**Kick-off: small survey catamaran**

Harbour offices, reservoir owners and two-person survey firms need depth charts of water where a manned boat is too big. We will build them a small unmanned catamaran, battery electric, that runs survey lines on its own or by radio. Plan on 40 a year.

It travels in a van and passes a 900 mm gate, so keep it under 1.2 m long. Ready to run without payload it should weigh 31 kg. Two people lift it by grips that take 230 N each. It must float in 300 mm of water with its payload, and stand unaided on a slipway.

It has its own echo sounder. Below, it carries up to 15 kg of customer's sensor, which fits M6 studs on a 100 mm square and needs power and data. Position and heading come from two satellite antennas, 152 mm across with 5/8-11 UNC threads, at least 750 mm apart and with open sky. Add a forward camera, side lights and a data radio.

Survey speed is 1 m/s, for 4 hours on a charge. The supply is 14.8 V, with 740 W at full power, payload aside. Each propulsion unit and its mounting must take 50 N of thrust. The boat must turn on the spot at the end of a line. A person at the quay must be able to cut the drive by hand from outside.

Expect salt, sun, weed and knocks against walls. The electrics are to meet IP65. Swamped, the boat must still float with its payload.

Customers have hand tools only. They must be able to swap a failed propulsion unit on the quay without opening the hull.

We are a small plastics and sheet-metal shop. We have no laminating bay, and we will not cut steel moulds for this boat.

# The design

**Two hulls, 50 kg and 300 mm of water**

I begin with displacement. My first mass sum is about 35 kg, so with payload the boat displaces 50 litres, 25 a hull. The gate limits the beam. I put the hull centres at y ±262 and end up 776 mm wide over the fender. Between them is a tunnel 304 mm wide at its roof, where the customer's sensor hangs clear of both keels. Each hull has an immersed section of about 0.032 m², so 25 litres needs a mean length of 0.78 m, which a 1 m hull with tapered ends gives. The loaded waterline comes to about 245 mm above the soles of the feet.

Drag at 1 m/s is roughly ½ × 1,000 × 0.064 m² × 0.5 = 16 N. The drive is therefore sized by turning and by coming home against wind, not by the survey line.

For steering I compare a rudder with two thrusters. A 100 by 100 mm rudder gives about 4 N at 1 m/s, under 2 N m about midships, and nothing at standstill. Two thrusters 524 mm apart, each of 45 N, give up to 45 × 0.524 = 24 N m with one ahead and one astern, somewhat less in practice because the ducts favour ahead. The rudder loses.

The energy is two packs of 14.8 V and 50 Ah, 1,480 Wh. One big pack would have to lie on the tunnel's roof, its middle at about z 319. Two packs go down into the hulls at z 150, which keeps 8 kg some 170 mm lower.

**A shell with a deep tunnel in it**

Welded 2 mm aluminium would make the hull alone about 7.9 kg (1.46 m² × 5.4 kg/m²). ASA at 3 mm is 4.7 kg, stands sun and takes knocks. At 40 a year it can be formed over a routed tool. The difficulty is the tunnel, 233 mm deep, where a plainly draped sheet thins at the roof. So I start from 7 mm sheet, blow it to a bubble and carry its middle down with a plug before the tool comes up. With a draw of about 2.3, skirt included, the mean wall is 3 mm. The sides narrow toward the keels so that the shell leaves its tool.

Hull and deck end in level flanges, 15 mm wide, located by six dowels and glued face to face. The fender's groove covers the joint.

The payload plate crosses two 30 by 8 aluminium rails under the roof. Each rail carries 75 N between posts 360 mm apart: about 4.9 N m on 256 mm³ at a threaded hole, 19 MPa. The rail screws pass through the roof into six bonded posts with blind threads, so no screw is a leak path. Four of the posts also carry the equipment plate. I estimate 10 MPa in the roof at the forward posts, which depends on the formed wall, so each hull is gauged at its holes.

**Thrust without a shaft seal**

A motor inside the hull would need a rotating seal under water, and changing it would mean opening the boat. I use outrunner motors that run flooded in the thruster, with potted windings.

A 76 mm propeller turns in a duct with a 78 mm throat. For 45 N through the 3,280 mm² between hub and tip, the ideal power is 83 W. At half efficiency that is 167 W, or 0.46 N m at 3,500 rpm. The motor is rated at 0.5 N m and peaks at 0.8. The efficiency is a guess and the margin small, so torque and thrust have to be measured at a bollard. The propeller is screwed to the rotor, so the 5 mm stainless shaft carries no drive torque. It runs in two PEEK bushes. Ahead thrust of 50 N on 73 mm² of bush flange is 0.7 MPa at 1.5 m/s, a PV of 1.0 against 1.3 allowed dry.

Duct, motor base, cones and propellers are sintered PA12, which needs no mould and allows vanes, grilles and recesses in one piece.

An open duct would leave 19 mm between hub and throat, enough for weed and for a finger. So each end has a grille of two rings and four spokes, the front one in one piece with the motor base, the aft one with the duct. No gap is over 6 mm, and the blades turn 10 mm from the rings. Each grille covers about 18% of the passage.

Each duct hangs in a half-octagon guard of 5 mm 5052, which also fends off walls and stones. The guard's strut climbs the transom to two M8 studs. At 50 N the lower stud's hole sees 50 × 81 = 4,050 N mm on 87 mm³, 46 MPa. The strut yields at about 200 N on the thruster's axis. I want that to happen before the shell cracks, so the studs stand in a nylon knee bonded across the transom and the flat over the thruster.

**The hatch, and a boat full of water**

One large hatch reaches packs and electronics. Small lids over each hull would let the packs out, but would not let me at the electronics on the tunnel's roof. Three rubber latches each pull 60 N (12 mm at 5 N/mm). If the seal alone took that pull, its squeeze would follow the age of the straps. So a 6 mm coaming lines the opening and the hatch sits on it, which sets the squeeze of the 7.5 mm bulb at 2.5 mm. Ribs and spines stiffen the hatch, and their ends locate it inside the coaming.

For swamping, fourteen blocks of closed-cell foam make 30 litres. At 150 kg/m³ they would weigh 4.5 kg, so we cut them from polyethylene foam sheet of 30 kg/m³, 0.9 kg in all. I estimate another 20.5 litres for everything else that is solid.

**Antennas, camera and hands**

A single mast would put both antennas on a long boom. I use the boat's own length instead. The bow antenna stands on a bent bracket over the camera, and the stern one on an arch that also carries side lights and whip. They are 844 mm apart. People will grab the arch, so I allow 100 N on it. At the crossbar's middle that is 7.7 N m on 132 mm³, 58 MPa in 4 mm 5052.

The grips stand 40 mm aft of midships, abreast of the centre of mass. At midships the boat would hang stern down. With its payload left on, it puts 232 N on each grip, and I add half for a jerk: 350 N. The grips are bought for 500 N. In the deck, 350 N acts 25 mm inboard of the shoulder, on a span of 139 mm to the coaming. That is 7.2 N m on 291 mm³ along the backing plate, 25 MPa.

**Wires, assembly and quay work**

Each pack feeds the fuse block through its own ideal diode and 100 A fuse, so neither charges the other. The port key cuts both speed controllers and is the stop. The starboard key cuts the electronics. Controllers, fuses and a sealed die-cast box stand on the aluminium plate, which spreads their heat. The sounder is glued inside the starboard keel.

Each motor cable leaves through the nose cone, is tied to the guard, climbs the transom and plugs in on the stern deck. To change a thruster, the user undoes that plug, cuts two ties and takes out four M3 screws from outboard.

Saddles, posts and knees are bonded into the open hull, and feet and rails are screwed on from below. Trays and foam follow, then thrusters and electronics. The deck is fitted out while its underside is open, then glued on, and the fender follows. The harness is plugged in and the packs go in through the hatch. A pack comes out up, inboard over the tunnel's roof, and up again.

**Against the brief**

- Volume of 40 a year: the methods suit it, with no laminating and no steel mould. Shells come off routed tools, and most of the rest is cut, bent, turned, sintered or bought. The hours each boat takes us are still to be worked out before release.
- Gate and length: met, 776 mm wide and 1,060 mm long over the stern antenna.
- 31 kg: missed, at about 32.3 kg, of which parts are 31.3 kg and cables and glue about 1 kg. The foam has little left to give. The last 1.3 kg must come out of the packs, once the draw at 1 m/s is measured, and that costs reserve.
- Grips at 230 N: to be tested on the formed deck, at 350 N. The bare boat puts 158 N on each. With 15 kg aboard it would be 232 N, so the payload comes off first. Someone will forget, so grips and deck are sized for the loaded boat, with a margin for lifting.
- 300 mm of water: about 236 mm, as the boat is 2.7 kg lighter than in my first sum, to be confirmed afloat.
- Standing: met on level ground, as the feet reach some 235 mm ahead of the centre of mass and 185 mm aft of it; to be tested on a slipway. The guards clear the ground by 14 mm, so a lumpy slipway can touch them. If the boat rocks on them, the feet must be taller.
- Payload: the M6 square, power and data are met, by four studs 100 mm apart and a socket with 14.8 V, 5 A and Ethernet. The 15 kg is to be tested on a gauged roof.
- Echo sounder: fitted, its signal through the keel to be tested.
- Antennas: spacing met, open sky missed. The 20 mm whip stands 128 mm from the stern antenna's centre and shades a sliver of sky. A shorter whip must stand on the stern deck, its tip below the antenna. Its place among the plugs there has to be worked out, and its cost in radio range measured over water.
- Camera, lights and radio: met. An autopilot and a control receiver sit in the box, and running lines alone is to be tested.
- 1 m/s for 4 hours: to be tested. The packs allow 370 W on average, of which electronics and a full payload take about 114 W. With 1.3 kg out of the packs it would be about 310 W, which leaves 196 W for the drive, and about 134 W once they have aged to 80%. If the drive, measured with grilles and payload on, needs more, the packs must have denser cells.
- 14.8 V and 740 W: met at the motors' rating, two 350 W motors and 40 W of electronics. The controllers' limit of 38 A each would let through about 1,165 W, so the draw at full throttle has to be measured, and the limit lowered if a motor takes more than 350 W.
- 50 N a thruster: to be tested. The bracket holds at 46 MPa, but the M3 inserts in the duct's pad and the knee's bond need a pull test.
- Turning on the spot: to be tested.
- Hand stop: met, the port key is on the stern deck and breaks 76 A at most, on a 100 A switch.
- Salt, sun, weed and knocks: to be tested. The grilles keep weed and fingers off the blades; their cost in thrust, clean and matted with weed, has to be measured.
- IP65: to be tested. The hatch's long sides have no latch aft of the forward pair and rely on stiffness. Should they leak, a second pair of latches must go there.
- Swamped: 50.5 litres against 47.3 kg is a thin margin, to be tested. More foam must go in if it falls short.
- Thruster swap on the quay: met.

I have still to draw two changes: the model below has the full packs and the tall whip. Both can be settled during trials, but I won't release the boat before they are in.

design.py (build123d, millimetres) builds the pieces and their assembly, and ends with product, the parts list, where each made piece names the folder of its shop programs. Part 1 of 4:

FILE: design.py
"""Survey catamaran surface drone: x aft, y to starboard, z up, the keel feet on z = 0."""

import functools
import math
from bisect import bisect

from build123d import *


# ---------------------------------------------------------------- Hull, deck and hatch
WALL = 3
HULL_SHEET = 7  # before forming; pre-blown, and with a plug in the tunnel, it leaves WALL in the mean and under the plate posts
JOINT_Z = 322  # middle of the fender, and of the glue line inside it
FLANGE, FLANGE_BLEND, GLUE = 15, 5, 0.1  # deck and hull end in level flanges, which are dowelled, clamped and glued face to face
SKIRT_DRAFT, RIM_DRAFT, RIM_IN, RIM_HIGH = 1, 3, 3.3, 16  # the deck's wall above the joint and the hull's below it
HULL_Y = 262  # centre of each hull
KEEL_Z, CHINE_Z, TUNNEL_Z, LIP_Z, LEDGE_Z = 35, 133, 268, 343, 410
TRANSOM_X, TRANSOM_RAKE = 494, 3.5
STEP_X, STEP_Z = 392, 128  # where the flat over each thruster begins
NOSE_X, NOSE_SLOPE = -400, 51
STERN_DECK_X, STERN_DECK_Z, STERN_DECK_SLOPE = 395, 382, 7
AFT_FACE_SLOPE = 26.5
BLEND_STEP = 9  # degrees that a blend turns from one ruled strip to the next
HUMP_LINE = 5  # the hatch and its seal lie inside this line of the deck
SEAL_GAP, SEAL_SQUEEZE = 5, 2.5  # between deck and hatch when this rests on the coaming; the seal's bulb is 7.5 high when free
FENDER_HIGH, FENDER_OUT = 35, 20

# The wall's line in plan at the deck's lip, starboard half from bow to stern: x, y, length of the corner's blend
PLAN = [(-400, 100, 10), (-400, 129, 14), (-498, 215, 14), (-498, 284, 16), (-405, 342, 200), (-170, 366, 200),
        (164, 368, 200), (285, 364, 200), (497, 353, 200), (497, 222, 24), (467, 140, 24)]
HATCH_PLAN = [(-299, 108, 25), (-200, 207, 30), (180, 207, 40), (248, 138, 40), (305, 100, 30)]  # x, y, corner radius less HATCH_RIM
HATCH_RIM = 20  # deck that lies under the hatch's edge


def tan(degrees):
    return math.tan(math.radians(degrees))


def sin(degrees):
    return math.sin(math.radians(degrees))


def cos(degrees):
    return math.cos(math.radians(degrees))


def facet(point, rise_x, rise_y=0.0):
    """A flat of the deck through a point, rising so much per mm along x and y."""
    return Plane(point, x_dir=(1, 0, rise_x), z_dir=(-rise_x, -rise_y, 1))


def on(plane, x, y):
    """The point of a facet above x, y."""
    n, o = plane.z_dir, plane.origin
    return x, y, o.Z - (n.X * (x - o.X) + n.Y * (y - o.Y)) / n.Z


NOSE = facet((NOSE_X, 0, LIP_Z), tan(NOSE_SLOPE))
SIDE_DECK = facet((-158, 225, 421), -0.012, -0.13)
SHOULDER = facet((-158, 225, 421), -0.012, -0.52)
CROWN = facet((-200, 0, 494), -0.03)
STERN_DECK = facet((STERN_DECK_X, 0, STERN_DECK_Z), -tan(STERN_DECK_SLOPE))
AFT_FACE = facet((STERN_DECK_X, 0, STERN_DECK_Z), -tan(AFT_FACE_SLOPE))


def transom(y, z):
    return TRANSOM_X - (JOINT_Z - z) * tan(TRANSOM_RAKE), y, z


def parallel(corners, by):
    """A starboard half outline moved outward; it meets the centreline square at both ends."""
    path = [Vector(corners[0][0], 0), *(Vector(c[0], c[1]) for c in corners), Vector(corners[-1][0], 0)]
    outward = [(b - a).normalized().rotate(Axis.Z, 90) for a, b in zip(path, path[1:])]
    moved = [p + (m + n) * (by / (1 + m.dot(n))) for p, m, n in zip(path[1:], outward, outward[1:])]
    return [(p.X, p.Y, *c[2:]) for p, c in zip(moved, corners)]


def plan_line(by, z):
    return [((x, y, z), blend) for x, y, blend in parallel(PLAN, by)]


def skirt_line(z):
    return plan_line((LIP_Z - z) * tan(SKIRT_DRAFT), z)


def rim_line(z):
    return plan_line(-RIM_IN - (JOINT_Z - z) * tan(RIM_DRAFT), z)


def whole(line):
    """A starboard line and its port twin as one closed line."""
    return line + [((x, -y, z), blend) for (x, y, z), blend in reversed(line)]


def past_centre(line):
    """A starboard line closed just beyond the centreline."""
    (a, _), (b, _) = line[0], line[-1]
    beyond = a[0] + 340
    return [((a[0], beyond, a[2]), 12), *line, ((b[0], beyond, b[2]), 12)]


# Lines of the starboard hull from the rim down: (blend across the line, [(corner, blend along it), ...]).
# Each runs from the tunnel's side round the stem, along the outside and round the transom.
HULL_LINES = [
    (0, past_centre(rim_line(JOINT_Z - GLUE / 2 - WALL))),
    (6, past_centre(rim_line(JOINT_Z - RIM_HIGH))),
    (18, past_centre([((-386, 100, TUNNEL_Z), 12), ((-386, 138, TUNNEL_Z), 18), ((-483, 226, TUNNEL_Z), 18), ((-483, 284, TUNNEL_Z), 18), ((-394, 336, TUNNEL_Z), 200),
                      ((-170, 360, TUNNEL_Z), 200), ((164, 362, TUNNEL_Z), 200), ((285, 358, TUNNEL_Z), 200), (transom(346, TUNNEL_Z), 200), (transom(218, TUNNEL_Z), 26),
                      ((460, 140, TUNNEL_Z), 26)])),
    (22, [((-130, 152, TUNNEL_Z), 60), ((-260, 154, TUNNEL_Z), 200), ((-365, 168, 258), 200), ((-468, 234, 232), 18), ((-468, 283, 232), 18), ((-383, 333, 232), 200),
          ((-170, 358, 232), 200), ((164, 360, 232), 200), ((285, 356, 232), 200), (transom(342, 232), 200), (transom(216, 232), 28), ((434, 154, TUNNEL_Z), 200),
          ((330, 152, TUNNEL_Z), 50)]),
    (12, [((-130, 169, 136), 60), ((-240, 174, 141), 200), ((-345, 196, 149), 200), ((-427, 245, 157), 16), ((-427, 279, 157), 16), ((-350, 322, 149), 200),
          ((-170, 349, 138), 200), ((164, 352, CHINE_Z), 200), ((285, 347, CHINE_Z), 200), (transom(330, CHINE_Z), 200), (transom(216, CHINE_Z), 28), ((432, 170, CHINE_Z), 200),
          ((330, 167, CHINE_Z), 50)]),
    (8, [((-130, 181, 128), 60), ((-238, 186, 133), 200), ((-339, 206, 141), 200), ((-416, 249, 148), 14), ((-416, 275, 148), 14), ((-344, 312, 141), 200),
         ((-170, 337, 130), 200), ((164, 340, 125), 200), ((280, 335, 125), 200), ((STEP_X, 320, STEP_Z), 30), ((STEP_X, 204, STEP_Z), 24), ((345, 187, 126), 200),
         ((295, 180, 125), 30)]),
    (60, [((-130, 212, 72), 40), ((-215, 215, 74), 200), ((-295, 229, 78), 200), ((-360, 251, 80), 12), ((-360, 273, 80), 12), ((-297, 294, 78), 200),
          ((-165, 309, 73), 200), ((140, 311, 72), 200), ((240, 309, 72), 200), ((312, 302, 72), 24), ((312, 222, 72), 22), ((272, 215, 72), 200),
          ((232, 212, 72), 20)]),
    (9, [((-130, 238, KEEL_Z), 30), ((-190, 238, KEEL_Z), 200), ((-228, 241, KEEL_Z), 200), ((-258, 251, KEEL_Z), 10), ((-258, 273, KEEL_Z), 10), ((-228, 283, KEEL_Z), 200),
         ((-165, 286, KEEL_Z), 200), ((130, 286, KEEL_Z), 200), ((215, 286, KEEL_Z), 200), ((260, 285, KEEL_Z), 14), ((260, 239, KEEL_Z), 14), ((230, 238, KEEL_Z), 200),
         ((200, 238, KEEL_Z), 15)]),
    (0, [((x, HULL_Y + y, KEEL_Z), 8) for x, y in [(-130, -6), (-185, -6), (-215, -5), (-232, -3), (-232, 3), (-215, 5), (-165, 6), (130, 6), (205, 6),
                                                   (238, 5), (238, -5), (222, -6), (198, -6)]]),
]

# Lines of the deck from the skirt up: skirt, lip, shoulder, foot and top of the side step, foot of the hump, foot and top of the crown.
DECK_LINES = [
    (0, whole(skirt_line(JOINT_Z + GLUE / 2 + WALL))),
    (11, whole(skirt_line(LIP_Z))),
    (12, whole([(on(NOSE, -381, 102), 12), ((-374, 133, 363), 14), ((-472, 226, 361), 16), ((-472, 278, 360), 16), ((-368, 303, 402), 70), ((-190, 324, LEDGE_Z), 70),
                ((164, 326, LEDGE_Z), 20), (on(STERN_DECK, 285, 318), 40), (on(STERN_DECK, 452, 304), 30), (on(STERN_DECK, 452, 215), 20), (on(STERN_DECK, 447, 135), 20)])),
    (6, whole([(on(NOSE, -369, 103), 13), ((-358, 135, 376), 14), ((-450, 231, 376), 14), ((-450, 267, 375), 14), ((-358, 278, 406), 70), ((-195, 282, LEDGE_Z), 70),
               ((164, 282, LEDGE_Z), 20), (on(STERN_DECK, 282, 278), 30), (on(STERN_DECK, 432, 270), 20), (on(STERN_DECK, 432, 205), 20), (on(STERN_DECK, 430, 125), 20)])),
    (8, whole([(on(NOSE, -357, 104), 14), ((-342, 137, 390), 14), ((-434, 232, 385), 12), ((-434, 259, 385), 12), ((-354, 266, 411), 70), (on(SIDE_DECK, -200, 270), 24),
               (on(SIDE_DECK, 164, 270), 40), (on(STERN_DECK, 278, 260), 16), (on(STERN_DECK, 410, 240), 20), (on(STERN_DECK, 414, 190), 20), (on(STERN_DECK, 414, 115), 20)])),
    (16, whole([(on(NOSE, -338, 105), 16), ((-312, 140, 418), 16), ((-366, 214, 421), 16), ((-364, 242, 420), 12), ((-320, 248, 419), 30), (on(SIDE_DECK, -205, 248), 24),
                (on(SIDE_DECK, 164, 248), 40), (on(STERN_DECK, 274, 225), 14), (on(STERN_DECK, 370, 200), 20), (on(STERN_DECK, 395, 160), 20), (on(STERN_DECK, 405, 108), 16)])),
    (8, whole([(on(NOSE, -324, 105), 16), ((-292, 138, 432), 14), ((-280, 172, 425), 20), ((-255, 200, 423), 20), (on(SHOULDER, -230, 220), 14), (on(SHOULDER, -200, 225), 14),
               (on(SHOULDER, 164, 225), 30), (on(STERN_DECK, 262, 178), 30), (on(STERN_DECK, 295, 138), 20), (on(STERN_DECK, 365, 116), 20), (on(AFT_FACE, STERN_DECK_X, 98), 10)])),
    (12, whole([(on(NOSE, -298, 100), 18), ((-270, 124, 468), 14), (on(SHOULDER, -250, 133), 8), (on(SHOULDER, -232, 137), 8), (on(SHOULDER, -214, 138), 8), (on(SHOULDER, -195, 138), 8),
                (on(SHOULDER, 130, 138), 20), (on(SHOULDER, 185, 135), 20), ((215, 122, 461), 14), ((232, 110, 460), 10), (on(AFT_FACE, 242, 92), 12)])),
    (20, whole([(on(CROWN, -273, 84), 18), *((on(CROWN, x, y), 10) for x, y in [(-256, 100), (-238, 104), (-222, 105), (-206, 105), (-190, 105), (110, 105), (150, 104), (172, 100), (186, 91)]),
                (on(CROWN, 190, 74), 12)])),
    (0, whole([(on(CROWN, x, y), 6) for x, y in [(-235, 55), (-228, 64), (-219, 67), (-209, 68), (-198, 68), (-186, 68), (100, 68), (125, 67), (140, 64), (149, 58), (152, 48)]])),
]


def blended(corners, blends, ways=None):
    """Poles of straights and corner blends in turn: round a closed line, or across lines that run the given ways."""
    poles = []
    for k, (p, blend) in enumerate(zip(corners, blends)):
        turn = [p]
        if blend:
            legs = [corners[k - 1] - p, corners[(k + 1) % len(corners)] - p]
            lengths = [(leg.cross(ways[k]) if ways else leg).length for leg in legs]
            blend = min(blend, 0.65 * min(lengths)) if ways else blend
            shares = [0.47 if blends[n % len(blends)] else 0.65 for n in (k - 1, k + 1)]
            a, b = (p + leg * min(blend / length, share) for leg, length, share in zip(legs, lengths, shares))
            turn = [a, p, b]
        poles += [(poles[-1] + turn[0]) / 2, *turn] if poles else turn
    return poles if ways else poles + [(poles[-1] + poles[0]) / 2, poles[0]]


def across(net, change):
    """Applies a change to every row of a net, then to every column."""
    return list(zip(*map(change, zip(*map(change, net)))))


def to_points(row):
    return [(row[k - 1] + p * 2 + row[k + 1]) / 4 if k % 2 else p for k, p in enumerate(row)]


def to_poles(row):
    return [p * 2 - (row[k - 1] + row[k + 1]) / 2 if k % 2 else p for k, p in enumerate(row)]


def headings(row):
    poles = to_poles(row)
    legs = [(b - a).normalized() for a, b in zip(poles, poles[1:])]
    closed = (row[0] - row[-1]).length < 1e-6
    legs = [legs[-1 if closed else 0], *legs, legs[0 if closed else -1]]
    return [row[k + 1] - row[k - 1] if k % 2 else legs[k] + legs[k + 1] for k in range(len(row))]


def line_poles(line):
    return line if isinstance(line[0], Vector) else blended([Vector(p) for p, _ in line], [blend for _, blend in line])


def flange_edge(close, z):
    """Poles of the line that runs at an even distance outside the plan."""
    points = to_points(line_poles(close(plan_line(0, z))))
    return to_poles([p + way.normalized().rotate(Axis.Z, 90) * FLANGE for p, way in zip(points, headings(points))])


def flanged(lines, close):
    """A shell's lines with the joint's flange before them."""
    root = lines[0][1]
    (_, _, z), _ = root[0]
    return [(0, flange_edge(close, z)), (FLANGE_BLEND, root), *lines[1:]]


HULL_SHELL, DECK_SHELL = flanged(HULL_LINES, past_centre), flanged(DECK_LINES, whole)


def outline(poles):
    return Wire([Edge.make_bezier(*poles[k:k + 3]) for k in range(0, len(poles) - 1, 2)])


def skin(lines, lift, first=0):
    """Poles of the smooth surface over a set of lines, lifted square to itself: up for the deck's lines, inward for the hull's."""
    rows = [line_poles(line) for _, line in lines]
    ways = [[way.normalized() for way in headings(to_points(row))] for row in rows]
    columns = [blended(column, [blend for blend, _ in lines], way) for column, way in zip(zip(*rows), zip(*ways))]
    points = across(list(zip(*columns)), to_points)
    along, over = map(headings, points), zip(*map(headings, zip(*points)))
    net = across([[p + v.cross(u).normalized() * lift for p, u, v in zip(*row)] for row in zip(points, along, over)], to_poles)
    strips = [] if first else [net[0]]
    for line in range(max(first, 1), len(lines) - 1):
        k = 4 * line - 2
        turn = max((c[k + 1] - c[k]).cross(way).get_angle((c[k + 2] - c[k + 1]).cross(way)) for c, way in zip(columns[::2], ways[line][::2]))
        count = max(2, round(min(10, 2 * lines[line][0], turn / BLEND_STEP)))
        strips += [[a * (1 - t) ** 2 + b * (2 * t * (1 - t)) + c * t ** 2 for a, b, c in zip(*net[k:k + 3])] for t in (n / count for n in range(count + 1))]
    return strips + [net[-1]]


def band(a, b):
    """Ruled faces between two rows of poles."""
    return [Face.make_bezier_surface([a[j:j + 3], b[j:j + 3]]) for j in range(0, len(a) - 1, 2)]


def patches(rows):
    """The faces of a skin, with the flat that closes its last line."""
    return [face for a, b in zip(rows, rows[1:]) for face in band(a, b)] + [Face(outline(rows[-1]))]


def sewn(faces):
    solid = Solid(Shell(faces))
    if solid.volume < 0:
        solid.wrapped.Reverse()
    return solid


def layer(lines, low, high, first=0):
    """The solid between two lifts of a skin, from its line first onward."""
    a, b = skin(lines, low, first), skin(lines, high, first)
    return sewn(patches(a) + patches(b) + band(a[0], b[0]))


def both_sides(starboard):
    """The faces of a solid to starboard of the centreline, and their port twins."""
    faces = [face for face in starboard.split(Plane.XZ, Keep.BOTTOM).faces() if face.center().Y > 0.01]
    return faces + [face.mirror(Plane.XZ) for face in faces]


def hatch_outline(by=0.0):
    with BuildSketch() as sketch:
        corners = [(x, side * y, r) for side in (-1, 1) for x, y, r in HATCH_PLAN[::-side]]
        Polygon(*(c[:2] for c in corners), align=None)
        for x, y, radius in corners:
            fillet(sketch.vertices().sort_by_distance((x, y))[0], radius + HATCH_RIM)
        if by:
            offset(amount=by)
    return sketch.sketch


def hatch_prism(by=0.0):
    return Solid.extrude(hatch_outline(by).face().moved(Location((0, 0, LEDGE_Z - 20))), (0, 0, 140))


def fender_line():
    return outline(line_poles(whole(skirt_line(JOINT_Z))))


# ---------------------------------------------------------------- Places
def twin(place):
    """The same place on the port side."""
    plane = Plane(place)
    flip = lambda v: (v.X, -v.Y, v.Z)
    return Plane(flip(plane.origin), x_dir=flip(plane.x_dir), z_dir=flip(plane.z_dir)).location


def pair(place):
    return [twin(place), place]


def seat(plane, x, y):
    """A place on a facet, z pointing out of the deck."""
    return Plane(on(plane, x, y), x_dir=plane.x_dir, z_dir=plane.z_dir).location


def at(places, spots, z=0.0):
    return [place * Pos(*spot, z) for place in places for spot in spots]


def raised(places, z):
    return at(places, [(0, 0)], z)


def under(places, depth):
    """The places so far below, turned over."""
    return [place * Pos(0, 0, -depth) * Rot(180, 0, 0) for place in places]


def circle(radius, count, start=0.0):
    return [(radius * cos(start + 360 * k / count), radius * sin(start + 360 * k / count)) for k in range(count)]


def grid(xs, ys):
    return [(x, y) for x in xs for y in ys]


SIDES, HANDS = (-1, 1), {-1: "port", 1: "starboard"}
HOME = Location()
SHEET, BRACKET, GUARD = 3, 4, 5  # plates; arch and bow bracket; thruster brackets
THIN = 2  # trays and panels
BEND_R = {THIN: 3, BRACKET: 4, GUARD: 7.5}  # inner radii
CLEAR = {3: 3.4, 4: 4.5, 5: 5.5, 6: 6.6, 8: 9}
PITCH = {3: 0.5, 4: 0.7, 5: 0.8, 6: 1, 8: 1.25}
WASHER, SMALL_WASHER = 1.6, 0.8  # M6 and M8, M4
CLINCH = {3: (4.2, 6.3, 1.5), 4: (5.4, 7.9, 2)}  # self-clinching nuts: hole, body, height
BONDED_D, BONDED_WEB, BONDED_BORE, BONDED_THICK, BONDED_LIP = 7, 5.4, 4.5, 1, 0.15  # bonded seal M4 under each cap screw's head

# Dowels of the joint, under the fender
DOWEL_D, DOWEL_LONG, DOWEL_TIGHT, DOWEL_HOLE, DOWEL_OUT = 4, 6, 3.95, 4.2, 10
DOWELS = [p for x, y in [(PLAN[0][0] - DOWEL_OUT, 60), (0, (PLAN[5][1] + PLAN[6][1]) / 2 + DOWEL_OUT), (PLAN[-1][0] + DOWEL_OUT, 60)] for p in pair(Pos(x, y, JOINT_Z))]

# The coaming lines the opening: it stiffens the deck's edge, stands 5 proud behind the seal, and is the seat that the latches pull the hatch onto
COAMING_THICK, COAMING_DEEP, COAMING_PLAY = 6, 36, 0.5
COAMING_IN = HATCH_RIM + GLUE + COAMING_THICK  # its inner face, from the hatch's edge
# Its top edge: distance along its middle from the bow, z. The hatch rests on it across the bow, along both sides and across the stern
COAMING_TOP = [(0, 494.2), (70, 494.2), (88, 491.5), (103, 487), (118, 484.5), (140, 477), (162, 466.5), (200, 453.5), (220, 446.7), (525, 443), (545, 441.5),
               (575, 437.5), (598, 438.5), (640, 449.5), (672, 455), (704, 449), (728, 442.4), (810, 442.4)]

# The hatch's frame: ribs tie its shoulders together, spines run from its nose to the aft latch. Their rounded ends drop inside the coaming and locate it;
# the spines bear aft, where they take that latch's pull. All are bonded while the hatch lies on its own deck, on 5 mm spacers
RIB_X, RIB_Y, RIB_END, RIB_THICK, RIB_LEAD = (-135, -15, 105), (153, HATCH_PLAN[1][1] - COAMING_IN - COAMING_PLAY), 14, 6, 6
SPINE_Y, SPINE_DEEP, SPINE_BENDS = 40, 22, (45, 110, 900)
SPINE_X = (HATCH_PLAN[0][0] + COAMING_IN + 2 * COAMING_PLAY, HATCH_PLAN[-1][0] - COAMING_IN - 0.1)
SPINES = [Plane.XZ.offset(side * SPINE_Y - RIB_THICK / 2).location for side in (1, -1)]
HATCH_SHOULDER = SHOULDER.offset(SEAL_GAP)
RIBS = [Plane((x, 0, on(HATCH_SHOULDER, x, RIB_Y[1])[2]), x_dir=(0, 1, 0), z_dir=SHOULDER.x_dir).location for x in RIB_X]

# Keel feet, trays and batteries
FOOT_X, FOOT_LONG, FOOT_WIDE, FOOT_BOLTS, FOOT_FLOOR = (-146, 177), 100, 30, grid((-25, 25), [0]), 10
FEET = [Pos(x, side * HULL_Y, KEEL_Z) for side in SIDES for x in FOOT_X]
SPIGOT_D, SPIGOT_LONG, SPIGOT_HOLE = 12, 2.5, 12.5  # of saddles and posts, in the hull
INSERT_D, INSERT_LONG, INSERT_HOLE = {6: 7, 8: 9}, 12, 15  # of saddles and knees, in blind holes
SADDLE_BED = [(-36, 23), (-24, 4.5), (-15, 0), (14, 0), (22, 4.5), (32, 23)]  # the keel's inside less a glue line, from inboard to outboard
SADDLE_LONG, SADDLE_HIGH, SADDLE_SHOE, SADDLE_WEB, SADDLE_BOSS, TRAY_BOLTS = 68, 62, 3, 4, 15, grid([0], (-20, 20))
SADDLES = [Pos(x, side * HULL_Y, KEEL_Z + WALL) * Rot(0, 0, 90 - 90 * side) for side in SIDES for x in FOOT_X]
TRAY_Z = KEEL_Z + WALL + SADDLE_HIGH
TRAY_FROM, TRAY_TO, TRAY_WIDE, TRAY_HIGH = FOOT_X[0] - 14, FOOT_X[1] + 14, 82, 26
TRAY_WINDOW_X, TRAY_WINDOW = 25, (210, 50)  # sounder and probes are cleaned and changed through it
PACK_X, PACK = sum(FOOT_X) / 2, (296, 78, 96)
STOP_D, STOP_HIGH, STOP_LEAD = 20, 16, 3  # two before and two behind each pack
STRAP_X, STRAP_WIDE, STRAP_THICK, STRAP_SLOT, STRAP_SLOT_Z = (PACK_X - 85, PACK_X + 85), 25, 1.5, (29, 9), 15.5
TRAYS = [Pos(0, side * HULL_Y, TRAY_Z) for side in SIDES]
SOUNDER_X, PROBE_X = 60, -40  # the sounder lies to starboard, a bilge probe in each keel

# Closed-cell foam, 30 litres, clear of the trays' screws and of the packs' way out. With the 20 litres that all else displaces,
# it keeps the swamped boat up with its 15 kg payload. Sections run outboard from the slab's place, and up
FLOAT_Z, FLOAT_THICK, FLOAT_CORNER = 148, 60, 8
FLOAT = [(-82, 0), (82, 0), (95, 172), (78, 212), (-6, 212), (-6, 172), (-99, 172)]  # low where keys and motor cable pass
FLOAT_SPOTS = [(-225, 256), *((195 + k * FLOAT_THICK, 250) for k in range(3))]
BOW_FLOAT = [(-60, 12), (54, 12), (68, 84), (76, 177), (44, 242), (-96, 242), (-96, 117)]  # two before each forward float
SIDE_FLOAT, SIDE_FLOAT_X, SIDE_FLOAT_Y, SIDE_FLOAT_LEAN, SIDE_FLOAT_TOE = (330, 186, 40), 28, 346.5, 4, 0.8  # outboard of each pack

# Thrusters: z runs aft from the duct's lip
THRUSTER_X, THRUSTER_Z = 432, 71
DUCT_LONG, DUCT_R, THROAT_R, PAD_R, PAD_Z, PAD_DIAMOND = 50, 48.5, 39, 52, 25, 9.5
PROP_R, PROP_PITCH, BLADES = 38, 85, 3
HUB_R, HUB_FRONT, HUB_BACK, NOSE_LONG, TAIL_FROM, TAIL_LONG = 20, -10, 6, 34, 36, 35
TAIL_END_R = 9
ARM_R, ARM_WIDE, ARM_Z, ARM_LONG, ARM_ANGLES = 44, 9, 7, 10, (45, 135, 225, 315)
GRILLE_R, GRILLE_THICK, GRILLE_LONG, GRILLE_Z = (26.6, 34.1), 1.6, 5, (0, 42)  # rings at both ends of the duct: no gap over 6, and 10 from the blades
SHAFT_D, JOURNAL_D, SHAFT_PRESS_D, SHAFT_FRONT, SHAFT_BACK = 5, 4.97, 5.02, -20, 33.5
CLIP_D, CLIP_THICK, CLIP_GROOVE = 9, 0.7, 0.75  # DIN 6799 4 behind the rotor, which carries the thrust astern
TUBE_D, TUBE_END, BUSH_D, BUSH_LONG = 11, 24, 7, 4
STATOR_PLAY = 0.25  # off the sintered tube, filled by the stator's glue
THRUST_D, THRUST_THICK, THRUST_Z = 15, 1, TUBE_END + 1.1  # ISO 7093 M5 on the rotor's hub: 50 N ahead is 0.7 MPa at 1.5 m/s on the bush's flange
STATOR_D, STATOR_FROM, STATOR_TO = 27, 8, 22
ROTOR_D, ROTOR_FROM, ROTOR_WALL, ROTOR_TO = 35, 7, 27, 31
COLLAR_D, COLLAR_LONG, COLLAR_Z, GROOVE_D, GROOVE_WIDE = 12, 6, -18.1, 4, 4
PROP_SCREWS, NOSE_SCREWS, NOSE_SEAT = circle(9, 2), circle(13.5, 2, 90), -20
LEAD_D, LEAD_R, LEAD_TURN, LEAD_ANGLE = 7, 11, -17, 54  # the motor cable, 3 x 2.5 mm2: its bare end goes through the base, and is soldered to the stator and potted
LEAD_SLOT = LEAD_D + 2  # in the nose cone
DUCTS = pair(Plane((THRUSTER_X, HULL_Y, THRUSTER_Z), x_dir=(0, 1, 0), z_dir=(1, 0, 0)).location)
MOTORS = pair(Plane((THRUSTER_X, HULL_Y, THRUSTER_Z), x_dir=(0, 0, 1), z_dir=(1, 0, 0)).location)
PAD_HOLES = [Pos(PAD_R, 0, PAD_Z) * Rot(0, 90, 0) * Pos(*spot) for spot in circle(PAD_DIAMOND, 4)]
ARM_ENDS = [Rot(0, 0, angle) * Pos(ARM_R, 0, ARM_Z) * Rot(0, 90, 0) for angle in ARM_ANGLES]
ARM_HEAD = 4  # countersunk head above the arm's end
GUARD_LONG, GUARD_SIDE, GUARD_TOE, STRUT_WIDE, STRUT_TOP, STRUT_BOLT_Z = 48, 56, 14, 30, 256, (152, 232)
STRUT_BOLTS = [p for z in STRUT_BOLT_Z for p in pair(Plane(transom(HULL_Y, z), x_dir=(0, 1, 0), z_dir=(cos(TRANSOM_RAKE), 0, -sin(TRANSOM_RAKE))).location)]
KNEE_TOE, KNEE_HEEL, KNEE_TOP, KNEE_WIDE, KNEE_FLANGE, KNEE_WEB = 405, (468, 146), 300, 34, 4, 5  # inside each transom
KNEE_BOSS, KNEE_BOSS_LONG, STUD_LONG, STUD_HOLE = 20, 22, 30, 8.5
TIE_X, TIE_HOLE, TIE_IN, TIE_WIDE, TIE_THICK = (8, 19), 5.5, 8, 3.6, 1.2  # two ties hold the motor cable along the guard's top
LEAD_Y, LEAD_Z = HULL_Y - (STRUT_WIDE + LEAD_D) / 2, THRUSTER_Z + PAD_R + GUARD - LEAD_D / 2

# Deck fittings
HANDLE_Y, HANDLE_LONG, HANDLE_WIDE, HANDLE_HIGH, HANDLE_BOLTS, HANDLE_FLOOR = 301, 200, 24, 49, grid((-84, 84), [0]), 6
HANDLES = pair(Pos(40, HANDLE_Y, LEDGE_Z))  # abreast of the centre of mass
KEYS, KEY_HOLE, KEY_PLATE, KEY_SCREWS = pair(seat(STERN_DECK, 329, 179)), 22.5, (62, 54), grid([0], (-20, 20))
PLUGS, PLUG_HOLE, PLUG_HIGH = pair(seat(STERN_DECK, 412, 151)), 16, 63
THRUSTER_SOCKETS, THRUSTER_PLUG_D, ELBOW_Z, ELBOW_RISE, ELBOW_LONG = pair(seat(STERN_DECK, 409, 205)), 21, 16, 30, 17  # each motor cable's plug leads it aft
SOCKET_HIGH, SOCKET_DEEP, SOCKET_NUT = 13, 22, 4  # the socket goes in from below, so that the plug on its own lead passes no hole
BOW_GLAND, GLAND_HOLE, GLAND_HIGH = seat(NOSE, -324, -73), 20, 20
GLAND_THREAD, GLAND_SEAL, GLAND_Z = 15, 1.5, 1.2  # sealing washers of gland and thruster sockets, free and squeezed
GLAND_BORE, BOW_LEADS = 15, (2.5, -2.5)  # the coax's 14 mm TNC plug passes the body, then the lamp's 9.5 mm plug beside the coax; a slit insert is laid round both
CAPS, CAP_D, CAP_HIGH, CAP_EDGE, CAP_HOLE, CAP_SCREWS = pair(seat(AFT_FACE, 354, 50)), 70, 6, 4, 36, circle(26, 4, 45)
GASKET, CAP_Z = 2, 1.3  # closed-cell EPDM sponge under each cap, free and squeezed
VENT, VENT_HOLE = seat(CROWN, -200, 0) * Pos(0, 0, SEAL_GAP + WALL), 20
STERN_FACE = Plane((PLAN[-1][0], 0, LIP_Z), x_dir=(0, 1, 0), z_dir=(on(STERN_DECK, 447, 0)[2] - LIP_Z, 0, PLAN[-1][0] - 447))
TYPE_PLATE, TYPE_PLATE_SIZE = STERN_FACE.location * Pos(0, 18.2), (100, 14, 1)

# Latches: x runs down the hatch toward the pivot
LATCH_X, LATCH_BALL_Y, LATCH_BALL_X = -158, 179, 277
LATCH_FREE, LATCH_DRAW = 60, 12  # pivot to ball, and the stretch when hooked: 60 N a strap, 90 N downward in all, of which the seal takes 35 N and the coaming the rest
LATCH_LONG, BALL_D, BALL_HIGH, PIVOT_HIGH, LATCH_SWING = LATCH_FREE + LATCH_DRAW, 16, 12, 11, 120
KEEPER_STUDS, ANCHOR_STUDS = grid([-7], (-7, 7)), grid((-7, 7), [0])


def latch(hatch_facet, deck_facet, x, y, down):
    """The places of a latch's keeper, anchor and strap; down is the level direction away from the hatch."""
    axis = hatch_facet.z_dir.cross(deck_facet.z_dir if hatch_facet is not deck_facet else Vector(down)).normalized()
    axis *= math.copysign(1, axis.cross(hatch_facet.z_dir).dot(Vector(down)))
    frame = lambda origin, normal: Plane(origin, x_dir=axis.cross(normal), z_dir=normal).location
    keeper = frame(on(hatch_facet, x, y), hatch_facet.z_dir) * Pos(0, 0, SEAL_GAP + WALL)
    ball, normal = (keeper * Pos(0, 0, BALL_HIGH)).position, deck_facet.z_dir
    drop = (ball - deck_facet.origin).dot(normal) - PIVOT_HIGH
    pivot = ball - normal * drop + axis.cross(normal) * math.sqrt(LATCH_LONG ** 2 - drop ** 2)
    return keeper, frame(pivot - normal * PIVOT_HIGH, normal), frame(pivot, (pivot - ball).cross(axis))


SIDE_LATCH = latch(SHOULDER, SIDE_DECK, LATCH_X, LATCH_BALL_Y, (0, 1, 0))
KEEPERS, ANCHORS, LATCHES = ([*pair(side), aft] for side, aft in zip(SIDE_LATCH, latch(AFT_FACE, AFT_FACE, LATCH_BALL_X, 0, (1, 0, 0))))

# Stern arch
ARCH_Z, ARCH_LEAN, ARCH_SHOULDER_Y, ARCH_TAB = 511, 29, 170, 24
LEG_TOP, LEG_FOOT, LEG_SLOTS, LEG_SLOT = (403, 465), (366, 436), ((419, 447), (409, 411)), (34, 6)  # x of its edges; x, z of the slots
ARCH_FOOT_WIDE, LEG_EYE, LEG_EYE_D = 42, (418, 461), 12
ARCH_FEET, ARCH_FOOT_BOLTS = pair(seat(STERN_DECK, 394, 263)), grid((-17, 17), [0])
ARCH_BOLTS = [Pos(x, side * 154, ARCH_Z) for side in SIDES for x in (422, 452)]
BAR_WIDE, BAR_END_R = 62, 25
SIDE_LIGHTS, LIGHT_HOLE, LIGHT_STUD = pair(Pos(416, 214, ARCH_Z)), 12, 13
LIGHT_BRACKET_WIDE, LIGHT_BRACKET_LOW, LIGHT_SCREWS = (26, 38), 39, grid((-13, 0, 13), [-32])  # along the leg from its head
WHIP, WHIP_MOUNT_HIGH, WHIP_LONG, WHIP_HOLE = Pos(444, 126, ARCH_Z), 43, 273, 12
ANTENNA_D, ANTENNA_RIM, SPACER_D, SPACER_HIGH, ANTENNA_THREAD, ANTENNA_HOLE, TNC_R = 152, 26, 45, 7, 15.875, 16.5, 52  # 5/8-11 UNC survey thread
ANTENNA_BOLT = 28.6  # 1 1/8 inch

# Bow pod
CAMERA, CAMERA_SCREWS, CAMERA_THREAD, CAMERA_LEAD = seat(NOSE, -353, 0), circle(34, 3), 12, 20
POD_R, POD_WIDE, POD_BEND, POD_Z, POD_FRONT = 69, 84, 61, 503, -443
POD_SLOTS, POD_NOTCHES = ((7, 52), (68, 130)), (50, 77)  # in the ring round the camera: degrees to each side of its lowest point
LAMP, LAMP_SIZE = Pos(-430, 0, 483), (34, 58, 30)
LAMP_SCREWS = [LAMP * Pos(0, side * (LAMP_SIZE[1] / 2 + BRACKET), 0) * Rot(-90 * side, 0, 0) for side in SIDES]
ANTENNAS = [Pos(-378, 0, POD_Z) * Rot(0, 0, -90), Pos(466, 0, ARCH_Z) * Rot(0, 0, 180)]

# Payload rails under the tunnel's roof
RAIL_Y, RAIL_FROM, RAIL_TO, RAIL_WIDE, RAIL_THICK = 105, -185, 445, 30, 8
PAYLOAD_X, PAYLOAD_LONG, PAYLOAD_HOLES, PAYLOAD_SCREWS_X = 20, 140, grid((-50, 50), (-50, 50)), (-50, 50)
PAYLOAD_Z, PAYLOAD_SOCKET = TUNNEL_Z - RAIL_THICK, Pos(335, 0, TUNNEL_Z) * Rot(180, 0, 0)

# Inside, on the tunnel's roof
POST_X, POST_D, POST_THREAD, PLATE_POST = (-165, 195, 410), 20, 13, 36  # the aft pair takes only the rails' screws
PLATE_POSTS = [Pos(x, y, TUNNEL_Z) for x, y in grid(POST_X, (-RAIL_Y, RAIL_Y))]
PLATE_Z = TUNNEL_Z + WALL + PLATE_POST + SHEET
PLATE_FROM, PLATE_TO, PLATE_WIDE, WAIST_X, WAIST_WIDE = -262, 286, 252, (-150, 180), 162  # the packs rise beside its waist
BOX, BOX_SIZE, LID_HIGH, BOX_WALL = Pos(-92, 0, PLATE_Z), (300, 160, 56), 14, 2.5
BOX_SCREWS, LID_SCREWS = grid((-157, 157), (-68, 68)), grid((-141, 141), (-71, 71))
ENTRY_Z, ENTRY_HIGH, ENTRY_SQUEEZE, ENTRY_GRIP, ENTRY_PITCH = 48, 16, 1.8, 0.4, 10  # the lid squeezes each entry by a tenth; it is 0.4 wider than its slot, and each way 0.4 under its lead
AERIAL_LEAD, THIN_LEAD, MID_LEAD, DATA_LEAD = 2, 3, 3.5, 4
AFT_WAYS = {"port throttle": THIN_LEAD, "supply": MID_LEAD, "probes": MID_LEAD, "current": MID_LEAD, "port light": THIN_LEAD, "payload": DATA_LEAD,
            "starboard light": THIN_LEAD, "stern antenna": THIN_LEAD, "whip": THIN_LEAD, "sounder": MID_LEAD, "starboard throttle": THIN_LEAD}  # from port to starboard
FORE_WAYS = {"lamp": THIN_LEAD, "camera": DATA_LEAD, "bow antenna": THIN_LEAD, "aerial": AERIAL_LEAD}
WAY_D, WAY_Y = AFT_WAYS | FORE_WAYS, {name: (k - (len(ways) - 1) / 2) * ENTRY_PITCH for ways in (AFT_WAYS, FORE_WAYS) for k, name in enumerate(ways)}
BOX_FLOOR = BOX * Pos(0, 0, BOX_WALL)
BOARD_SPOT, BOARD_SIZE, BOARD_HOLES, BOARD_LIFT = (75, -30), (100, 80, 1.6), grid((-45, 45), (-35, 35)), 7
BOARD = BOX_FLOOR * Pos(*BOARD_SPOT, BOARD_LIFT)
BOARD_PLUGS = {"J1": (43, 0), "J2": (-44, -21), "J3": (-27, 35), "J4": (-44, 9), "J5": (10, 35), "J6": (-9, 35), "J7": (28, 35), "J8": (-44, -7)}
MODULES = {"computer": (-34, -34, 90, 60, 22), "receiver": (-108, -34, 40, 24, 12), "radio": (98, 40, 56, 32, 14),
           "gnss": (22, 40, 70, 46, 18), "autopilot": (-70, 38, 84, 46, 20)}  # x, y on the box's floor; length, width, height
AERIAL, AERIAL_SIZE = seat(NOSE, -326, 80) * Pos(0, 0, -WALL) * Rot(180, 0, 0), (40, 14, 4)  # of the control receiver, under the foredeck and clear of the bow bracket
CONTROLLERS, CONTROLLER_SIZE, CONTROLLER_SCREWS, MOTOR_SOCKET_X = pair(Pos(150, 48, PLATE_Z)), (70, 36, 22), grid((-40, 40), [0]), 26
FUSES, FUSES_SIZE, FUSES_SCREWS = Pos(250, 0, PLATE_Z), (56, 120, 28), grid([0], (-66, 66))
FUSES_FORE, FUSES_AFT, FUSES_SIDE, TERMINAL_Z = (-54, -42, -24, -12, 42, 54), (-44, -22, 0, 22, 44), (-14, 14), 14
DIODES, DIODE_SIZE, DIODE_SCREWS = pair(Pos(248, 108, PLATE_Z)), (48, 30, 22), grid((-29, 29), [0])
CHARGE_SOCKETS = pair(Pos(-205, 104, PLATE_Z))
BUS_LEAD, DRIVE_LEAD, CHARGE_LEAD = 8, 5, 6  # 16 mm2 for 100 A, 6 mm2 for 50 A, 2 x 1.5 mm2 for 15 A
LEAD_CLIPS, LEAD_CLIP_BASE = pair(CHARGE_SOCKETS[1] * Rot(0, 0, 40) * Pos(28, 0, TUNNEL_Z + WALL - PLATE_Z)), (16, 16, 1.5)  # each holds a charge lead on the roof


# ---------------------------------------------------------------- Shells
def hull_holes():
    """Each hole's place on the outside, z pointing out, and its diameter."""
    groups = [(under([*at(FEET, FOOT_BOLTS), *PLATE_POSTS], 0), SPIGOT_HOLE), (STRUT_BOLTS, STUD_HOLE), ([PAYLOAD_SOCKET], PLUG_HOLE + 0.5),
              (under(DOWELS, GLUE / 2 + WALL), DOWEL_TIGHT)]
    return [(place, d) for places, d in groups for place in places]


def deck_holes():
    groups = [(at(HANDLES, HANDLE_BOLTS), CLEAR[6]), (KEYS, KEY_HOLE), (at(KEYS, KEY_SCREWS), CLEAR[5]), ([*PLUGS, *THRUSTER_SOCKETS], PLUG_HOLE + 0.5),
              ([BOW_GLAND], GLAND_HOLE + 0.5), (CAPS, CAP_HOLE), (at(CAPS, CAP_SCREWS), CLEAR[4]), (at(ANCHORS, ANCHOR_STUDS), CLEAR[4]),
              (at(ARCH_FEET, ARCH_FOOT_BOLTS), CLEAR[5]), ([CAMERA], CAMERA_LEAD), (at([CAMERA], CAMERA_SCREWS), CLEAR[5]),
              (raised(DOWELS, GLUE / 2 + WALL), DOWEL_HOLE)]
    return [(place, d) for places, d in groups for place in places]


def hatch_holes():
    return [(VENT, VENT_HOLE + 0.5), *((place, CLEAR[4]) for place in at(KEEPERS, KEEPER_STUDS))]


def drills(holes):
    return [Solid.make_cylinder(d / 2, WALL + 4, Plane(place).offset(-WALL - 2)) for place, d in holes]


def make_hull():
    with BuildPart() as hull:
        add(sewn(both_sides(layer(HULL_SHELL, 0, WALL))))
        add(drills(hull_holes()), mode=Mode.SUBTRACT, clean=False)
    return hull.part


def make_deck():
    with BuildPart() as deck:
        add(layer(DECK_SHELL, -WALL, 0))
        add([hatch_prism(-HATCH_RIM), *drills(deck_holes())], mode=Mode.SUBTRACT, clean=False)
    return deck.part


@functools.cache
def hatch_blank():
    return layer(DECK_LINES, SEAL_GAP, SEAL_GAP + WALL, HUMP_LINE).intersect(hatch_prism()).solid()


def make_hatch():
    with BuildPart() as hatch:
        add(hatch_blank())
        add(drills(hatch_holes()), mode=Mode.SUBTRACT, clean=False)
    return hatch.part


def make_hatch_rib():
    inner, outer = RIB_Y
    rise = on(SHOULDER, 0, inner)[2] - on(SHOULDER, 0, outer)[2]
    half = [(outer, -RIB_END), (outer, 0), (inner, rise)]
    with BuildPart() as rib:
        with BuildSketch() as blank:
            Polygon(*half, *((-y, z) for y, z in reversed(half)), align=None)
            fillet(blank.vertices().group_by(Axis.Y)[0], RIB_LEAD)
        extrude(amount=RIB_THICK)
    return rib.part


def make_hatch_spine():
    """Its top edge follows the hatch along the centreline"""
    hump = [corners for _, corners in DECK_LINES[HUMP_LINE:-1]]
    bow, stern = [line[0][0] for line in hump], [line[len(PLAN) - 1][0] for line in hump]
    corners = [(x, z) for x, _, z in (bow[0], bow[-1], *stern[:0:-1])]
    with BuildPart() as spine:
        with BuildSketch() as blank:
            with BuildSketch(mode=Mode.PRIVATE) as section:
                Polygon(*corners[::-1], align=None)
                for corner, radius in zip(corners[1:], SPINE_BENDS):
                    fillet(section.vertices().sort_by_distance(corner)[0], radius)
                offset(amount=SEAL_GAP)
            add(section.sketch)
            with Locations((0, -SPINE_DEEP)):
                add(section.sketch, mode=Mode.SUBTRACT)
            with Locations((SPINE_X[0], LEDGE_Z)):
                Rectangle(SPINE_X[1] - SPINE_X[0], 100, align=Align.MIN, mode=Mode.INTERSECT)
            fillet([blank.vertices().group_by(Axis.X)[end].sort_by(Axis.Y)[0] for end in (0, -1)], RIB_LEAD)
        extrude(amount=RIB_THICK)
    return spine.part


def coaming_line():
    """The middle of the coaming's starboard half in plan, from bow to stern."""
    half = hatch_outline(COAMING_THICK / 2 - COAMING_IN).face().split(Plane.XZ, Keep.BOTTOM)
    edges = half.edges().filter_by(lambda edge: edge.center().Y > 1).sort_by(Axis.X)
    return [edge if ((edge @ 1) - (edge @ 0)).cross(edge.center()).Z > 0 else edge.reversed() for edge in edges]


def coaming_top(along):
    k = bisect([spot for spot, _ in COAMING_TOP], along)
    (a, low), (b, high) = COAMING_TOP[k - 1:k + 1]
    return low + (high - low) * (along - a) / (b - a)


def make_coaming():
    """One strip, bent hot round a form and butted at the bow"""
    sections, start = [], 0
    for edge in coaming_line():
        steps = 1 if edge.geom_type == GeomType.LINE else 3
        knots = [(spot - start) / edge.length for spot, _ in COAMING_TOP if start + 1 < spot < start + edge.length - 1]
        for share in sorted([*knots, *(k / steps for k in range(bool(start), steps + 1))]):
            middle = edge @ share + Vector(0, 0, coaming_top(start + share * edge.length) - COAMING_DEEP / 2)
            sections.append(Wire.make_rect(COAMING_DEEP, 2 * COAMING_THICK, Plane(middle, x_dir=(0, 0, 1), z_dir=edge % share)))
        start += edge.length
    with BuildPart() as coaming:
        add(Solid.make_loft(sections, ruled=True))
        add(hatch_prism(COAMING_THICK - COAMING_IN).cut(hatch_prism(-COAMING_IN)), mode=Mode.INTERSECT)
        mirror(about=Plane.XZ)
    return coaming.part


def make_hatch_seal():
    """At its free height: with the hatch on the coaming it is squeezed by a third."""
    with BuildPart() as seal:
        add(layer(DECK_LINES, -SEAL_SQUEEZE, SEAL_GAP + WALL - 0.5, HUMP_LINE).intersect(hatch_prism(2).cut(hatch_prism(-8))).solid())
        add(hatch_blank(), mode=Mode.SUBTRACT, clean=False)
    return seal.part


def make_fender():
    """Its groove takes both flanges."""
    path, half, groove, root = fender_line(), FENDER_HIGH / 2, WALL + GLUE / 2, FLANGE_BLEND
    with BuildPart() as fender:
        with BuildSketch(Plane(path @ 0, x_dir=(path % 0).rotate(Axis.Z, 90), z_dir=path % 0)):
            with BuildLine():
                Polyline((8, half), (-1, half), (-0.3, half - 5), (-0.3, groove + root), (root, groove), (FLANGE + 0.3, groove), (FLANGE + 0.3, -groove),
                         (root - RIM_IN - 0.5, -groove), (-RIM_IN - 0.9, -groove - root), (-RIM_IN - 1.7, -half), (8, -half))
                ThreePointArc((8, -half), (FENDER_OUT, 0), (8, half))
            make_face()
        sweep(path=path)
    return fender.part


# ---------------------------------------------------------------- Features that many pieces share
def turned(*profile):
    """Revolves (radius, z) corners about z."""
    with BuildSketch(Plane.XZ) as section:
        Polygon(*profile, align=None)
    revolve(section.sketch, Axis.Z)


def rod(d, z0, z1, spots=((0, 0),), mode=Mode.ADD):
    with Locations(*((x, y, (z0 + z1) / 2) for x, y in spots)):
        Cylinder(d / 2, abs(z1 - z0), mode=mode)


def bore(d, z0, z1, spots=((0, 0),)):
    rod(d, z0, z1, spots, Mode.SUBTRACT)


def pegs(d, z0, z1, places, mode=Mode.ADD):
    """Cylinders along the z of each place."""
    add([Solid.make_cylinder(d / 2, z1 - z0, Plane(place).offset(z0)) for place in places], mode=mode)


def block(size, z=0.0, centre=(0, 0), radius=3.0, mode=Mode.ADD):
    with BuildSketch(Plane.XY.offset(z)) as base:
        with Locations(centre):
            RectangleRounded(size[0], size[1], radius)
    extrude(base.sketch, size[2], mode=mode)


def hexagon(across, z0, z1, mode=Mode.ADD):
    with BuildSketch(Plane.XY.offset(z0)) as base:
        RegularPolygon(across / 2, 6, major_radius=False)
    extrude(base.sketch, z1 - z0, mode=mode)


def facing(x, y, z, way):
    return Plane((x, y, z), z_dir=way).location

def flange(panel, a, b, angle, thick):
    """Bends off the edge a-b of a sheet panel, whose metal lies to the right; gives the plane of the next panel, y leading away from the bend."""
    a, b = (panel.from_local_coords(p) for p in (a, b))
    edge, half = Plane((a + b) / 2, x_dir=b - a, z_dir=panel.z_dir), (b - a).length / 2
    hub = thick + BEND_R[thick] if angle > 0 else -BEND_R[thick]
    section = Face(Wire.make_polygon([edge.from_local_coords((x, 0, z)) for x, z in ((-half, 0), (half, 0), (half, thick), (-half, thick))]))
    add(Solid.revolve(section, abs(angle), Axis(edge.from_local_coords((0, 0, hub)), edge.x_dir * math.copysign(1, angle))))
    return Plane(edge.location * Pos(0, 0, hub) * Rot(angle, 0, 0) * Pos(0, 0, -hub))


def panel(plane, corners, thick, tip=0.0):
    """A flat of a bent piece; tip rounds the two corners furthest from its bend."""
    with BuildSketch(plane) as flat:
        Polygon(*corners, align=None)
        if tip:
            fillet(flat.vertices().sort_by(Axis.Y)[-2:], tip)
    extrude(flat.sketch, thick, dir=plane.z_dir)


def tab(wide, long):
    return [(-wide / 2, 0), (wide / 2, 0), (wide / 2, long), (-wide / 2, long)]


# ---------------------------------------------------------------- Thruster
def grille(z, start):
    """Rings and spokes across one end of the duct, against weed and fingers."""
    half, far = GRILLE_THICK / 2, GRILLE_R[-1]
    for r in GRILLE_R:
        turned((r - half, z), (r + half, z), (r + half, z + GRILLE_LONG), (r - half, z + GRILLE_LONG))
    with PolarLocations((HUB_R - 1 + far) / 2, 4, start), Locations((0, 0, z + GRILLE_LONG / 2)):
        Box(far - HUB_R + 1, GRILLE_THICK, GRILLE_LONG)


def make_duct():
    with BuildPart() as duct:
        with BuildSketch(Plane.XZ):
            with BuildLine():
                Bezier((THROAT_R, 15), (THROAT_R, 0), (45.5, 0))
                Bezier((45.5, 0), (DUCT_R, 0), (DUCT_R, 3))
                Polyline((DUCT_R, 3), (DUCT_R, 16), (44.5, DUCT_LONG), (42, DUCT_LONG), (THROAT_R, 32), (THROAT_R, 15))
            make_face()
        revolve(axis=Axis.Z)
        with BuildSketch(Plane.YZ.offset(PAD_R)):  # pad for the guard: four M3 inserts in a 19 diamond
            with Locations((0, PAD_Z)):
                RectangleRounded(23, 23, 5, rotation=45)
        extrude(amount=-9)
        with PolarLocations(30, 4), Locations((0, 0, TAIL_FROM + 7)):  # vanes
            Box(24, 2.4, 10)
        grille(GRILLE_Z[1], 45)
        turned((1.7, TAIL_FROM + 9), (HUB_R - 2.5, TAIL_FROM + 9), (HUB_R - 2.5, TAIL_FROM), (HUB_R, TAIL_FROM), (HUB_R, TAIL_FROM + 12), (1.7, TAIL_FROM + 12))
        bore(10.5, TAIL_FROM + 10.5, TAIL_FROM + 12)
        with PolarLocations(ARM_R - 4.9, len(ARM_ANGLES), ARM_ANGLES[0]), Locations((0, 0, ARM_Z + ARM_LONG / 2 - 7)):  # recesses for the arms
            Box(10, ARM_WIDE + 0.4, 14, mode=Mode.SUBTRACT)
        pegs(4, -7, 1, PAD_HOLES, Mode.SUBTRACT)
        with Locations(*(end * Pos(0, 0, ARM_HEAD) for end in ARM_ENDS)):
            CounterSinkHole(CLEAR[3] / 2, 3.36, 5, 90)
        pegs(6.72, ARM_HEAD, ARM_HEAD + 2, ARM_ENDS, Mode.SUBTRACT)
    return duct.part


def make_motor_base():
    """Four arms with the front grille, and the tube that carries stator and bushes"""
    seat_r = (TUBE_D - STATOR_PLAY) / 2
    with BuildPart() as base:
        turned((BUSH_D / 2, HUB_FRONT), (6, HUB_FRONT), (6, -4), (HUB_R - 2.5, -4), (HUB_R - 2.5, HUB_FRONT), (HUB_R, HUB_FRONT), (HUB_R, HUB_BACK), (HUB_R - 2.5, HUB_BACK),
               (HUB_R - 2.5, -1), (7, -1), (7, STATOR_FROM), (seat_r, STATOR_FROM), (seat_r, TUBE_END - 0.4), (seat_r - 0.4, TUBE_END), (BUSH_D / 2, TUBE_END))
        for angle in ARM_ANGLES:
            with BuildSketch(Plane.XZ.rotated((0, 0, angle))):  # swept arm
                Polygon((HUB_R - 1, HUB_FRONT + 1), (ARM_R - 4, ARM_Z - 4), (ARM_R - 4, ARM_Z + 4), (HUB_R - 1, HUB_BACK - 2), align=None)
            extrude(amount=1.75, both=True)
        with Locations(*ARM_ENDS), Locations((0, 0, -3)):
            Box(ARM_LONG, ARM_WIDE, 6)
        grille(GRILLE_Z[0], 0)
        rod(9, HUB_FRONT, -1, NOSE_SCREWS)
        bore(4, HUB_FRONT, HUB_FRONT + 7, NOSE_SCREWS)
        pegs(4, -4.8, 1, ARM_ENDS, Mode.SUBTRACT)
        for end in (Pos(0, 0, TUBE_END), Pos(0, 0, HUB_FRONT) * Rot(180, 0, 0)):  # lead-ins of the bushes, whose bore is reamed through
            with Locations(end):
                CounterSinkHole(BUSH_D / 2, BUSH_D / 2 + 0.3, BUSH_LONG + 0.3, 90)
        bore(LEAD_D + 0.5, -5, 0, [(LEAD_R, 0)])
    return base.part


def make_nose_cone():
    """The cable's way is a slot, open to the rim: the cone slides on and off past the cable."""
    way = Vector(sin(LEAD_ANGLE), 0, -cos(LEAD_ANGLE))
    with BuildPart() as cone:
        for radius, long, mode in ((HUB_R, NOSE_LONG, Mode.ADD), (HUB_R - 2.5, NOSE_LONG - 4, Mode.SUBTRACT)):
            with BuildSketch(Plane.XZ):
                with BuildLine():
                    Polyline((0, HUB_FRONT - long), (0, HUB_FRONT), (radius, HUB_FRONT), (radius, HUB_FRONT - 6))
                    Bezier((radius, HUB_FRONT - 6), (radius, HUB_FRONT - 0.65 * long), (0.35 * radius, HUB_FRONT - long), (0, HUB_FRONT - long))
                make_face()
            revolve(axis=Axis.Z, mode=mode)
        rod(10, HUB_FRONT, NOSE_SEAT, NOSE_SCREWS)
        with BuildSketch(Plane.XY.offset(HUB_FRONT - 2)):  # two pilot lips that enter the base
            Circle(HUB_R - 2.7)
            Circle(HUB_R - 4.4, mode=Mode.SUBTRACT)
            Rectangle(2 * HUB_R, 20, mode=Mode.INTERSECT)
        extrude(amount=4)
        with BuildSketch(Plane.XY.offset(HUB_FRONT - 2)):
            Circle(HUB_R - 1)
            Circle(HUB_R - 4.4, mode=Mode.SUBTRACT)
        extrude(amount=2)
        bore(CLEAR[3], HUB_FRONT, NOSE_SEAT, NOSE_SCREWS)
        bore(6.2, NOSE_SEAT, HUB_FRONT - NOSE_LONG, NOSE_SCREWS)
        pegs(LEAD_SLOT, 0, HUB_R, [facing(LEAD_R, 0, LEAD_TURN, way)], Mode.SUBTRACT)
        with BuildSketch(Plane.XZ):
            far = Vector(LEAD_R, 0, LEAD_TURN) + way * HUB_R
            Polygon((LEAD_R, 0), (LEAD_R, LEAD_TURN), (far.X, far.Z), (far.X, 0), align=None)
        extrude(amount=LEAD_SLOT / 2, both=True, mode=Mode.SUBTRACT)
    return cone.part


def make_tail_cone():
    root, tip = TAIL_FROM + 12, TAIL_FROM + TAIL_LONG
    with BuildPart() as cone:
        with BuildSketch(Plane.XZ):
            with BuildLine():
                Polyline((TAIL_END_R, tip), (0, tip), (0, root - 1.5), (4.7, root - 1.5), (5, root - 1.2), (5, root + 8), (12, root + 8), (HUB_R - 3, root), (HUB_R, root))
                Bezier((HUB_R, root), (HUB_R - 1.5, root + 12), (TAIL_END_R, tip))
            make_face()
        revolve(axis=Axis.Z)
        bore(4, root - 2, root + 7)
    return cone.part


def make_port_propeller():
    with BuildPart() as blade:
        for radius, chord, thick in ((HUB_R - 4, 25, 3.6), (28, 30, 2.8), (PROP_R + 1, 33, 2)):
            with BuildSketch(Plane.YZ.offset(radius)):
                with Locations((0, 23)):
                    Ellipse(chord / 2, thick / 2, rotation=-math.degrees(math.atan(PROP_PITCH / (2 * math.pi * radius))))
        loft()
        rod(2 * PROP_R, 0, DUCT_LONG, mode=Mode.INTERSECT)
    with BuildPart() as propeller:
        rod(2 * HUB_R, ROTOR_FROM, ROTOR_TO + 3)
        rod(7, ROTOR_TO + 3, ROTOR_TO + 4, PROP_SCREWS)
        with PolarLocations(0, BLADES):
            add(blade.part)
        with Locations(Pos(0, 0, ROTOR_FROM) * Rot(180, 0, 0)):
            CounterSinkHole(ROTOR_D / 2 + 0.25, ROTOR_D / 2 + 0.7, ROTOR_TO - ROTOR_FROM, 90)
        bore(CLEAR[3], ROTOR_TO, ROTOR_TO + 4, PROP_SCREWS)
        bore(CLIP_D + 1, ROTOR_TO, ROTOR_TO + 3)
        bore(4, ROTOR_TO, ROTOR_TO + 3, circle(13, 2, 90))  # water flows through the motor
    return propeller.part


def make_starboard_propeller():
    return other_hand(make_port_propeller())


def shaft_profile():
    """From the pressed end to the collar's end."""
    run, press, groove = JOURNAL_D / 2, SHAFT_PRESS_D / 2, COLLAR_Z + COLLAR_LONG / 2
    return [(press - 0.3, SHAFT_BACK), (press, SHAFT_BACK - 0.3), (press, ROTOR_TO + CLIP_GROOVE), (GROOVE_D / 2, ROTOR_TO + CLIP_GROOVE), (GROOVE_D / 2, ROTOR_TO), (press, ROTOR_TO),
            (press, TUBE_END + 2), (run, TUBE_END + 1.5), (run, groove + GROOVE_WIDE / 2), (GROOVE_D / 2, groove + GROOVE_WIDE / 2),
            (GROOVE_D / 2, groove - GROOVE_WIDE / 2), (run, groove - GROOVE_WIDE / 2), (run, SHAFT_FRONT + 0.4), (run - 0.4, SHAFT_FRONT)]


def make_shaft():
    with BuildPart() as shaft:
        turned((0, SHAFT_BACK), *shaft_profile(), (0, SHAFT_FRONT))
    return shaft.part


def make_collar():
    with BuildPart() as collar:
        rod(COLLAR_D, 0, COLLAR_LONG)
        chamfer(collar.edges().group_by(Axis.Z)[-1], 0.4)
        bore(SHAFT_D, 0, COLLAR_LONG)
        pegs(3, 0, COLLAR_D, [facing(0, 0, COLLAR_LONG / 2, (1, 0, 0))], Mode.SUBTRACT)
    return collar.part


GUARD_TOP = Plane((THRUSTER_X, HULL_Y, THRUSTER_Z + PAD_R))


def make_starboard_thruster_bracket():
    """A strut up the transom and a half-octagon guard round the duct's outboard side."""
    back, lean = BEND_R[GUARD] * tan(22.5), 90 - TRANSOM_RAKE
    corner, slope = GUARD_SIDE / 2 - back, (PAD_R - GUARD_SIDE / 2) / cos(45) - 2 * back
    heel = transom(0, THRUSTER_Z + PAD_R + GUARD)[0] - THRUSTER_X - BEND_R[GUARD] * tan(lean / 2)
    with BuildPart() as bracket:
        panel(GUARD_TOP, [(0, -STRUT_WIDE / 2), (heel, -STRUT_WIDE / 2), (heel, STRUT_WIDE / 2), (heel - 2, STRUT_WIDE / 2), (heel - 2, STRUT_WIDE / 2 + 4),
                          (GUARD_LONG, STRUT_WIDE / 2 + 4), (GUARD_LONG, corner), (0, corner)], GUARD)
        strut = flange(GUARD_TOP, (heel, STRUT_WIDE / 2), (heel, -STRUT_WIDE / 2), lean, GUARD)
        panel(strut, tab(STRUT_WIDE, STRUT_TOP - strut.origin.Z), GUARD, STRUT_WIDE / 2 - 1)
        guard = flange(GUARD_TOP, (0, corner), (GUARD_LONG, corner), -45, GUARD)
        for long in (slope, 2 * corner, slope):
            panel(guard, tab(GUARD_LONG, long), GUARD)
            guard = flange(guard, (-GUARD_LONG / 2, long), (GUARD_LONG / 2, long), -45, GUARD)
        panel(guard, tab(GUARD_LONG, corner + GUARD_TOE), GUARD, 8)
        pegs(CLEAR[8], -1, GUARD + 1, STRUT_BOLTS[1::2], Mode.SUBTRACT)
        pegs(TIE_HOLE, -1, GUARD + 1, at([GUARD_TOP.location], grid(TIE_X, [TIE_IN - STRUT_WIDE / 2])), Mode.SUBTRACT)
        pegs(CLEAR[3], -1, GUARD + 1, [DUCTS[1] * hole for hole in PAD_HOLES], Mode.SUBTRACT)
    return bracket.part
